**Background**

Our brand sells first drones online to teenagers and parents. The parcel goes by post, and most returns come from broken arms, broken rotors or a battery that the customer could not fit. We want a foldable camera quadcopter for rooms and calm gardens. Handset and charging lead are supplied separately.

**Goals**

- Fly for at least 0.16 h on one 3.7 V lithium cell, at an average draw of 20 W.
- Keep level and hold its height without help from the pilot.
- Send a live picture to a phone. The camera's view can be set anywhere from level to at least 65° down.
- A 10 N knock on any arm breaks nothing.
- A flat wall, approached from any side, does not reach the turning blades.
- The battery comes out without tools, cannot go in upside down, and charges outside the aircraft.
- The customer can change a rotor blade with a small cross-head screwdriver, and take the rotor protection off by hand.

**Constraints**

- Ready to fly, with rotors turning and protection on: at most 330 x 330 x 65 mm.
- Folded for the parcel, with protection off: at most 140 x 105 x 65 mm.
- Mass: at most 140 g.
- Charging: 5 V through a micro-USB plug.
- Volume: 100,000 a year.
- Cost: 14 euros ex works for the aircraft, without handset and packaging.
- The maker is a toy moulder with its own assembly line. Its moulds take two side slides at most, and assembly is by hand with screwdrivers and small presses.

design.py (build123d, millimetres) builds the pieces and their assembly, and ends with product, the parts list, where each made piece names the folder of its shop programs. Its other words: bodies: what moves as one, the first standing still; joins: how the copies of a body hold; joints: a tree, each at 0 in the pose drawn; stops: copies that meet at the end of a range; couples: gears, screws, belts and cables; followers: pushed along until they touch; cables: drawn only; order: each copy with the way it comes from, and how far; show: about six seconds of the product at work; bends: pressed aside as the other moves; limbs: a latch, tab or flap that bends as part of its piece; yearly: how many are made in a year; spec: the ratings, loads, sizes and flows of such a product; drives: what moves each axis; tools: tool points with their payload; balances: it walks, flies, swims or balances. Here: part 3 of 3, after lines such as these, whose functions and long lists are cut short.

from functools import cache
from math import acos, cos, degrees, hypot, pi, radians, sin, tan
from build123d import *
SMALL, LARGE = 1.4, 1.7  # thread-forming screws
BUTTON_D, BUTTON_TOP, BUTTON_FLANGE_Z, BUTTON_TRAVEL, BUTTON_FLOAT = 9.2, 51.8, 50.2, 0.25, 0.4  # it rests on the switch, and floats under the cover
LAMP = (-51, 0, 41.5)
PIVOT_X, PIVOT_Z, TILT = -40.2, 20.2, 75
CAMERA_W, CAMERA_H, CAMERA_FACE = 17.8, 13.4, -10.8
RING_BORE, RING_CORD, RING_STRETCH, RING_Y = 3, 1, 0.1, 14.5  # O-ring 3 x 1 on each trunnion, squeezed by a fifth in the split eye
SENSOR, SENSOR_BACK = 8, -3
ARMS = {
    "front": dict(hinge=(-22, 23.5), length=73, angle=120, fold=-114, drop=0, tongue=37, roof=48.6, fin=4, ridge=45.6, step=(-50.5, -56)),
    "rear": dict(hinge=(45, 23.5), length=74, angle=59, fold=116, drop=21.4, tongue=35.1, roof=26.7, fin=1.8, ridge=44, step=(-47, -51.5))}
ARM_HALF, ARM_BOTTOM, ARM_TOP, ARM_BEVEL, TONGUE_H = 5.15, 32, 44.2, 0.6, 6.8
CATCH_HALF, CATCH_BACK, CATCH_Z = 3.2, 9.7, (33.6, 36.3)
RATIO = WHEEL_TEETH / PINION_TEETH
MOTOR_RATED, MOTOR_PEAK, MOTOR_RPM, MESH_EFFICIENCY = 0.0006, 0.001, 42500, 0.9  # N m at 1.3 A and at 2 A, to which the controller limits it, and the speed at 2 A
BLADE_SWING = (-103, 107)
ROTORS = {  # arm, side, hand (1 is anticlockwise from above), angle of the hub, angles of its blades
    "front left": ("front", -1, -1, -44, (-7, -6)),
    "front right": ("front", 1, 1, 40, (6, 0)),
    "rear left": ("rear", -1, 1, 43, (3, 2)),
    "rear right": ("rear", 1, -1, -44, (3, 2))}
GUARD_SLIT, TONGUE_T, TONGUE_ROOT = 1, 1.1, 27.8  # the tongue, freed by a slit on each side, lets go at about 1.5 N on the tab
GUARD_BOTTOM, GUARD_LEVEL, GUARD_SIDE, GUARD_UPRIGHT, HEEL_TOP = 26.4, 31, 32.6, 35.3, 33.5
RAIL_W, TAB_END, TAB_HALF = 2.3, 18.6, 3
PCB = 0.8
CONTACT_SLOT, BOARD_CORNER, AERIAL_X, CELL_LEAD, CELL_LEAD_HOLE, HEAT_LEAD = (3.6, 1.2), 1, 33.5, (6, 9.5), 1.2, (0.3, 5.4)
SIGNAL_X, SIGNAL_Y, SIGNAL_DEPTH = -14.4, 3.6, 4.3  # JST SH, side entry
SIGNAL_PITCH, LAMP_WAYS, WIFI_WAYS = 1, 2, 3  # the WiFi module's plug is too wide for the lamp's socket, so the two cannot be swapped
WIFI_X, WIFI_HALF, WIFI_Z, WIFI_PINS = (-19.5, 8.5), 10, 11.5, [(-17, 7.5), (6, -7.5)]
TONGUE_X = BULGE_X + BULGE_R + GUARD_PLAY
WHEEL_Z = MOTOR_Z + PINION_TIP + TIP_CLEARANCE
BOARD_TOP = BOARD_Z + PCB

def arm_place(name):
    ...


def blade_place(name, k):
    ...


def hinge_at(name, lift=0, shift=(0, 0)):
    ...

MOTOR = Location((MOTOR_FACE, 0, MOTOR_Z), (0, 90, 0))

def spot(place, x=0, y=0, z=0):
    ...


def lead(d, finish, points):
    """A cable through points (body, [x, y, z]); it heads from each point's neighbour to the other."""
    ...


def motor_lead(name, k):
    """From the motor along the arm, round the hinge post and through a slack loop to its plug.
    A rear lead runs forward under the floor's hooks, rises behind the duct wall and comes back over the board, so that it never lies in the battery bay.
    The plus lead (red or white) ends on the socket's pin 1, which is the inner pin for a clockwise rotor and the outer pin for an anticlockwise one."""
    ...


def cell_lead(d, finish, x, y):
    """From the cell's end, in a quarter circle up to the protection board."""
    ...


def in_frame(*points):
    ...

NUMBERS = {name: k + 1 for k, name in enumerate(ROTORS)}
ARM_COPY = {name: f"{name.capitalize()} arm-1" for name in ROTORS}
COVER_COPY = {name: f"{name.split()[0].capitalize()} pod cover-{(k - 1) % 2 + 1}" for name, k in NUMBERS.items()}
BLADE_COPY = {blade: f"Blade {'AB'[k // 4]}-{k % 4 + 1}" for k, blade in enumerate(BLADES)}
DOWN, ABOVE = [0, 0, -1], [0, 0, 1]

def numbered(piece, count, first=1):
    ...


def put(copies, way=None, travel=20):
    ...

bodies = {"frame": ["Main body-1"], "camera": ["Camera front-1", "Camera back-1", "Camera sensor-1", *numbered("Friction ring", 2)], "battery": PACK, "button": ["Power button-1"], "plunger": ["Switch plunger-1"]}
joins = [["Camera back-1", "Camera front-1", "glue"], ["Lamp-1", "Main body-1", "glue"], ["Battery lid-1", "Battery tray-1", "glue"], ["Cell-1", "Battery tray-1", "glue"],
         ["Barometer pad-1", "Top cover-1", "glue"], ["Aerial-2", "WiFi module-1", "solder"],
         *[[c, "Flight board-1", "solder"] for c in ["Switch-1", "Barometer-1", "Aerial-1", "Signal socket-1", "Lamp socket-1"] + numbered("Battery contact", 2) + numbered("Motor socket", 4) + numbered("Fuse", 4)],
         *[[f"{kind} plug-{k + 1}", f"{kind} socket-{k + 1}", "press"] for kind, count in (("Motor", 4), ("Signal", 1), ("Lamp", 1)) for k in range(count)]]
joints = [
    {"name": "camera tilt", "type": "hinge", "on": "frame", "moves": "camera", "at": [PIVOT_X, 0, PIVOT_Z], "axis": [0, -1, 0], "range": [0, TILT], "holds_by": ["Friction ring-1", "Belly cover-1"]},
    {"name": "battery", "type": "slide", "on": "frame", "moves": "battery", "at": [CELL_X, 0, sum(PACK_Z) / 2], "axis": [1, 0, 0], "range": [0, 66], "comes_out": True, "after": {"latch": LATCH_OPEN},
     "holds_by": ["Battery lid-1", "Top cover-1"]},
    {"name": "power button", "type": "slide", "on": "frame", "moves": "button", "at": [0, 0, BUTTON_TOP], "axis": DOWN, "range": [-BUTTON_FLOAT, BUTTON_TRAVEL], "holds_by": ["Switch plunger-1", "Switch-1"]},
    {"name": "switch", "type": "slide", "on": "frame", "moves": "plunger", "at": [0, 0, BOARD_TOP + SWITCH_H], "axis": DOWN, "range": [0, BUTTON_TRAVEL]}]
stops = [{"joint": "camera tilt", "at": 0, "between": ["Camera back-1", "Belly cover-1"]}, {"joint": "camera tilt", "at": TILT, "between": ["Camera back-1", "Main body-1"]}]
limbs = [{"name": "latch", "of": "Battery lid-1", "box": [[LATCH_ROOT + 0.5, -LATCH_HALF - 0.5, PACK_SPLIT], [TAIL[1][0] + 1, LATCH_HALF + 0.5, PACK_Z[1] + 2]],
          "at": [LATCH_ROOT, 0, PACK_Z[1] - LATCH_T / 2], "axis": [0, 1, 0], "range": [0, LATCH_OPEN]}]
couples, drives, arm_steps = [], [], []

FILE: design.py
CLIP_OPEN, GUARD_TRAVEL = 4, {"front": 64, "rear": 33}
# Before an arm folds, the guards come off and the blades are laid along the arms; the rear arms go first. Spin holds the blades out.
STOW = {"front": (15, 4, 13), "rear": (-8, -12, -4)}  # how far a stowed hub stands from square to its arm, and its blades from parallel
FOLDED = {f"{name} fold": ROTORS[name][1] * ARMS[ROTORS[name][0]]["fold"] for name in ROTORS}
UNCLIPPED = {f"{name} clip": CLIP_OPEN for name in ROTORS}
UNGUARDED = {f"{name} guard": GUARD_TRAVEL[ROTORS[name][0]] for name in ROTORS}
HUBS_STOWED, BLADES_STOWED = {}, {}
for name, (which, side, hand, angle, swings) in ROTORS.items():
    along, (skew, *splay) = arm_place(name).orientation.Z, [side * a for a in STOW[which]]
    HUBS_STOWED[f"{name} rotor"] = turn = round((along + skew - angle) % 180 - 90)
    for b in (0, 1):
        BLADES_STOWED[f"{name} blade {b + 1}"] = round((along + splay[b] - angle - turn - 180 * b) % 360 - 180 - swings[b])
for name, k in NUMBERS.items():
    place, arm, cover, screws = arm_place(name), ARM_COPY[name], COVER_COPY[name], numbered("Pod screw", 3, 3 * k - 2)
    outward = [round(v, 4) for v in Plane(place).x_dir]
    fold = FOLDED[f"{name} fold"]
    bodies |= {f"{name} arm": [arm, cover, f"Motor-{k}", f"Bush-{k}", f"Bush-{k + 4}", *screws],
               f"{name} motor shaft": [f"Motor shaft-{k}", f"Pinion-{k}"],
               f"{name} rotor": [f"Rotor shaft-{k}", f"Crown wheel-{k}", f"Hub-{k}", f"Hub cap-{k}", f"Hub screw-{k}"],
               f"{name} guard": [f"Guard-{k}"]}
    joins += [[cover, arm, "snap"], [f"Bush-{k}", arm, "press"], [f"Bush-{k + 4}", cover, "press"], [f"Pinion-{k}", f"Motor shaft-{k}", "press"],
              [f"Crown wheel-{k}", f"Rotor shaft-{k}", "press"], [f"Hub-{k}", f"Rotor shaft-{k}", "press"]]
    first = {j: v for j, v in FOLDED.items() if "rear" in j and "front" in name}
    joints += [{"name": f"{name} fold", "type": "hinge", "on": "frame", "moves": f"{name} arm", "at": list(hinge_at(name, TONGUE_H / 2)), "axis": ABOVE, "range": sorted([0, fold]),
                "after": UNCLIPPED | UNGUARDED | HUBS_STOWED | BLADES_STOWED | first, "holds_by": [f"Detent-{k}", arm]},
               {"name": f"{name} rotor", "type": "hinge", "on": f"{name} arm", "moves": f"{name} rotor", "at": spot(place, z=WHEEL_Z), "axis": ABOVE},
               {"name": f"{name} motor", "type": "hinge", "on": f"{name} arm", "moves": f"{name} motor shaft", "at": spot(place * MOTOR, z=-2), "axis": outward},
               {"name": f"{name} guard", "type": "slide", "on": f"{name} arm", "moves": f"{name} guard", "at": spot(place, z=GUARD_LEVEL), "axis": DOWN,
                "range": [0, UNGUARDED[f"{name} guard"]], "after": {f"{name} clip": CLIP_OPEN}, "holds_by": [f"Guard-{k}", arm], "comes_out": True, "lifted": True}]
    limbs.append({"name": f"{name} clip", "of": f"Guard-{k}", "box": [[CATCH_BACK, -TAB_HALF - 0.5, TONGUE_ROOT + 0.2], [TAB_END + 1, TAB_HALF + 0.5, GUARD_UPRIGHT + 1]],
                  "at": spot(place, TONGUE_X + TONGUE_T / 2, 0, TONGUE_ROOT), "axis": [round(v, 4) for v in Plane(place).y_dir], "range": [0, CLIP_OPEN]})
    stops += [{"joint": f"{name} fold", "at": at, "between": [arm, "Top cover-1" if at and "front" in name else "Main body-1"]} for at in (0, fold)]
    couples.append({"follows": f"{name} motor", "drive": f"{name} rotor", "ratio": RATIO, "between": [f"Pinion-{k}", f"Crown wheel-{k}"]})
    drives.append({"joint": f"{name} rotor", "by": [f"Motor-{k}", f"Motor shaft-{k}"], "rated": round(MOTOR_RATED * RATIO * MESH_EFFICIENCY, 4),
                   "peak": round(MOTOR_PEAK * RATIO * MESH_EFFICIENCY, 4), "speed": MOTOR_RPM * 6 / RATIO})
    for b in (0, 1):
        bodies[f"{name} blade {b + 1}"] = [BLADE_COPY[name, b]]
        joints.append({"name": f"{name} blade {b + 1}", "type": "hinge", "on": f"{name} rotor", "moves": f"{name} blade {b + 1}", "at": spot(blade_place(name, b)), "axis": ABOVE,
                       "range": sorted(ROTORS[name][2] * a - ROTORS[name][4][b] for a in BLADE_SWING), "holds_by": "load"})
    # Both bushes' bores and flanges and the shaft's collar get a plastics-safe PTFE grease before the spindle and the cover go in
    arm_steps += [
        {"group": f"{name} spindle", "steps": [put(f"Crown wheel-{k}"), put(f"Rotor shaft-{k}", ABOVE)]},
        {"group": f"{name} motor", "steps": [put([f"Motor-{k}", f"Motor shaft-{k}"]), put(f"Pinion-{k}", outward, 6)]},
        {"group": f"{name} cover", "steps": [put(cover), put(f"Bush-{k + 4}", ABOVE, 6)]},
        {"group": f"{name} arm", "steps": [put(arm), put(f"Bush-{k}", DOWN), put(f"@{name} spindle", DOWN),
                                           put(f"Hub-{k}", ABOVE),  # pressed home while the pod is open and the shaft's lower end stands on an anvil
                                           put(f"@{name} motor", DOWN), put(f"@{name} cover", DOWN), put(screws, DOWN)]}]

BLACK = "#1b1b1d plastic"
MOULDED = {"Main body": "ABS", "Top cover": "ABS", "Belly cover": "ABS", "Power button": "ABS", "Camera front": "ABS", "Camera back": "ABS", "Front left arm": "ABS", "Front right arm": "ABS",
           "Rear left arm": "ABS", "Rear right arm": "ABS", "Front pod cover": "ABS", "Rear pod cover": "ABS", "Guard": "ABS", "Hub": "ABS", "Hub cap": "ABS", "Blade A": "PP", "Blade B": "PP",
           "Battery tray": "ABS", "Battery lid": "ABS"}


def made(name, material, finish, **more):
    return {name: {"folder": name.lower().replace(" ", "_"), "material": material, "finish": finish, **more}}


COAT = {"finish": "blackened steel"}
MOTOR_NAME = "coreless DC motor 816, 3.7 V 7 W, 42500 rpm, knurled shaft"
SWITCH_NAME = "tactile switch 4.5 x 4.5 x 7, 1.6 N, with its spring dome"
product = {
    "name": "Folding camera quadcopter",
    "yearly": 100000,
    "pieces": {
        **{name: made(name, material, BLACK)[name] for name, material in MOULDED.items()},
        **made("Lamp lens", "PC", "clear"),
        **made("Detent", "acetal (POM)", "black plastic", flexible=True),
        **made("Pinion", "PA6", "white plastic"),
        **made("Crown wheel", "acetal (POM)", "white plastic"),
        **made("Rotor shaft", "stainless steel 304", "stainless steel"),
        **made("Bush", "brass C260", "brass"),
        **made("Battery contact", "phosphor bronze", "gold", flexible=True),
        **made("Barometer pad", "foam", "black foam"),
        **made("Flight board", "FR4", "green plastic"),
        **made("Protection board", "FR4", "green plastic"),
        "Motor": {"bought": MOTOR_NAME, "material": "steel", "finish": "nickel", "grams": 3.6},
        "Motor shaft": {"bought": MOTOR_NAME, "material": "steel", "finish": "steel", "grams": 0.11},
        "Cell": {"bought": "lithium polymer pouch cell 802545, 3.7 V 900 mAh 15 C, with 10 k thermistor", "finish": "aluminium", "grams": 19},
        "Camera sensor": {"bought": "VGA camera sensor with lens and flat cable, 3.3 V 0.1 W", "finish": "black plastic", "grams": 0.5},
        "WiFi module": {"bought": "WiFi video module 2.4 GHz, 3.7 V 0.9 W", "finish": "blue plastic", "grams": 2.2},
        "Barometer": {"bought": "pressure sensor BMP280, 3 V", "finish": "steel", "grams": 0.01},
        "Fuse": {"bought": "slow-blow chip fuse 1206, 2.5 A", "finish": "white plastic", "grams": 0.02},
        "Aerial": {"bought": "wire aerial 2.4 GHz, tinned copper 0.5", "material": "copper", "finish": "tin", "grams": 0.05},
        "Friction ring": {"bought": f"ORING {RING_BORE}x{RING_CORD}", "finish": "black rubber"},
        "Lamp": {"bought": "LED 3", "finish": "clear"},
        "Switch": {"bought": SWITCH_NAME, "finish": "steel", "grams": 0.1},
        "Switch plunger": {"bought": SWITCH_NAME, "finish": "black plastic", "grams": 0.02},
        "Motor socket": {"bought": "socket JST S2B-PH-K, 2 A", "material": "PA6", "finish": "white plastic", "grams": 0.17},
        "Motor plug": {"bought": "plug JST PHR-2, 2 A", "material": "PA6", "finish": "white plastic", "grams": 0.12},
        "Signal socket": {"bought": "socket JST SM03B-SRSS, 1 A", "material": "PA6", "finish": "white plastic", "grams": 0.07},
        "Signal plug": {"bought": "plug JST SHR-03V, 1 A", "material": "PA6", "finish": "white plastic", "grams": 0.04},
        "Lamp socket": {"bought": "socket JST SM02B-SRSS, 1 A", "material": "PA6", "finish": "white plastic", "grams": 0.06},
        "Lamp plug": {"bought": "plug JST SHR-02V, 1 A", "material": "PA6", "finish": "white plastic", "grams": 0.03},
        **{name: {"bought": f"TAPPING {d}x{length}", **COAT} for name, d, length in (
            ("Hub screw", SMALL, 4), ("Board screw", SMALL, 4), ("Pod screw", SMALL, 5), ("Detent screw", SMALL, 6), ("Hinge screw", LARGE, 10), ("Nose screw", LARGE, 6), ("Belly screw", LARGE, 6))}},
    "bodies": bodies,
    "joins": joins,
    "joints": joints,
    "stops": stops,
    "couples": couples,
    "drives": drives,
    "followers": [{"joint": "switch", "between": ["Switch plunger-1", "Power button-1"], "toward": -1}],
    "limbs": limbs,
    "bends": [*[[f"Detent-{k}", ARM_COPY[name]] for name, k in NUMBERS.items()], *[[c, "Protection board-1"] for c in numbered("Battery contact", 2)]],
    "tools": [{"on": "Camera front-1", "at": [PIVOT_X + CAMERA_FACE, 0, PIVOT_Z], "payload_kg": 0}],
    "balances": True,
    # Cell rail, 3.7 V, 4.8 A in hover and 7.5 A at full throttle: cell, two leads of 0.5 mm2, protection board, two spring contacts, flight board.
    # The protection board cuts off at about 12 A, and at over- and undervoltage. Out of the aircraft it charges at 0.5 A from 5 V, and reads the cell's thermistor through a third lead.
    # Each motor takes 1.8 A at full throttle through its own slow 2.5 A fuse and N-channel transistor, a JST PH plug and two leads of 0.13 mm2.
    # The controller reads each motor's back-EMF through a divider between pulses, holds its current to 2 A, and cuts a blocked motor (6.4 A at full duty) within 0.1 s.
    # The WiFi module takes 0.25 A from the cell rail and sends serial commands, through a three-way JST SH plug; it feeds the camera sensor through a flat cable, drawn by its thickness
    # Logic rail, 3.0 V, 50 mA, from the flight board's regulator: controller, radio, inertial sensor and barometer. The lamp has a two-way JST SH plug and a transistor.
    # The power button and the handset's stop key are inputs of the controller, which then drops all four gates; resistors hold them low in reset. There are no brakes or encoders.
    # The slack loops at the hinges are drawn as they lie with the arms open
    "cables": [
        *[motor_lead(name, k) for name in ROTORS for k in (0, 1)],
        *[lead(0.5, colour, in_frame(*[(x, y * SIGNAL_PITCH / 2 - SIGNAL_Y, BOARD_TOP + 1.6) for x in (SIGNAL_X - 2, -21)], (-34, 1.25 * y - 1, 40), (-43, 1.25 * y, LAMP[2]), (LAMP[0] + 4, 1.25 * y, LAMP[2])))
          for y, colour in ((1, "red plastic"), (-1, "black plastic"))],
        *[lead(0.5, colour, in_frame((SIGNAL_X - 2, SIGNAL_Y + y, BOARD_TOP + 1.6), (-20, SIGNAL_Y + y, BOARD_TOP + 1.6),  # a loop in the nose lets the belly hang open
                                     (-37, SIGNAL_Y + y, 41), (-40.5, SIGNAL_Y + y, 37.5), (-37, SIGNAL_Y + y, 34), (-25, SIGNAL_Y + y, 33), (-21.6, SIGNAL_Y + y, 29), (-21.3, SIGNAL_Y + y, 25), (-20.6, SIGNAL_Y + y, 18),
                                     (-17.5, SIGNAL_Y + y, 15.4), (-14, SIGNAL_Y + y, 14.6), (-13, SIGNAL_Y + y, WIFI_Z + PCB)))
          for y, colour in ((-1, "red plastic"), (0, "black plastic"), (1, "yellow plastic"))],
        lead(0.2, "#b8741a plastic", [("camera", [PIVOT_X + x, 0, PIVOT_Z]) for x in (SENSOR_BACK, 3, 7.5)]
             + in_frame((-30, 0, 22), (-28.5, 0, 28), (-25.5, 0, 28), (-25, 0, 20), (-24, 0, 14.5), (-21.5, 0, WIFI_Z + PCB + 0.6), (WIFI_X[0] + 0.5, 0, WIFI_Z + PCB + 0.6))),
        *[cell_lead(1.2, colour, CELL_LEAD[0], y) for y, colour in ((CELL_LEAD[1], "red plastic"), (-CELL_LEAD[1], "black plastic"))],
        cell_lead(0.5, "white plastic", *HEAT_LEAD)],
    # Each plug is on its leads from the start, and leads are laid with the pieces that they run through
    "order": [
        *arm_steps,
        {"group": "board", "steps": [put("Flight board-1"), put(["Switch-1", "Switch plunger-1"], ABOVE), put(["Barometer-1", "Aerial-1", "Signal socket-1", "Lamp socket-1"] + numbered("Motor socket", 4) + numbered("Fuse", 4), ABOVE),
                                     put(numbered("Battery contact", 2), DOWN)]},
        {"group": "canopy", "steps": [put("Top cover-1"), put("Barometer pad-1", DOWN)]},
        {"group": "camera", "steps": [put("Camera front-1"), put("Camera sensor-1", [1, 0, 0]), put("Camera back-1", [1, 0, 0]),
                                      put("Friction ring-1", [0, 1, 0], 4), put("Friction ring-2", [0, -1, 0], 4)]},
        {"group": "belly", "steps": [put("Belly cover-1"), put("WiFi module-1", ABOVE), put("Aerial-2", ABOVE), put("@camera", ABOVE)]},
        {"group": "battery", "steps": [put("Battery tray-1"), put(["Cell-1", "Protection board-1"], ABOVE), put("Battery lid-1", ABOVE)]},
        put("Main body-1"), put("@belly", DOWN), put(numbered("Belly screw", 4), DOWN),
        *[put(f"@{name} arm", ABOVE, 45) for name in ROTORS],
        put(numbered("Detent", 4), ABOVE, 30), put(numbered("Detent screw", 4), ABOVE, 30),
        put("@board", ABOVE), put(numbered("Board screw", 2), ABOVE),
        put(numbered("Motor plug", 2) + ["Signal plug-1", "Lamp plug-1"], [-1, 0, 0], 6), put(numbered("Motor plug", 2, 3), [1, 0, 0], 6),
        put("Lamp lens-1", ABOVE), put("Lamp-1", ABOVE), put("Power button-1", ABOVE),
        put("@canopy", ABOVE, 40), put(numbered("Hinge screw", 4) + numbered("Nose screw", 2), DOWN, 30),
        put(list(BLADE_COPY.values()), ABOVE), put(numbered("Hub cap", 4), ABOVE), put(numbered("Hub screw", 4), ABOVE),
        put(numbered("Guard", 4), DOWN, 40), put("@battery", [1, 0, 0], 70)],
    "show": [
        {"move": {"power button": BUTTON_TRAVEL}, "seconds": 0.3}, {"light": True, "seconds": 0.2}, {"move": {"power button": 0}, "seconds": 0.2},
        {"move": {"camera tilt": 60, **{f"{name} rotor": 1440 * ROTORS[name][2] for name in ROTORS}}, "seconds": 2.5, "steady": True},
        {"move": {"camera tilt": 0, **{f"{name} rotor": 1800 * ROTORS[name][2] + HUBS_STOWED[f"{name} rotor"] for name in ROTORS}}, "seconds": 0.8},
        {"move": UNCLIPPED | BLADES_STOWED, "seconds": 0.4}, {"move": UNGUARDED, "seconds": 0.5},
        {"move": {j: v for j, v in FOLDED.items() if "rear" in j}, "seconds": 0.8},
        {"move": {j: v for j, v in FOLDED.items() if "front" in j}, "seconds": 0.8}],
    "spec": {"size": [240, 290, 55], "grams": 128, "volts": 3.7, "watts": 20, "run_hours": 0.16,
             "loads": [{"joint": joint, "newtons": 10} for joint in FOLDED]}}
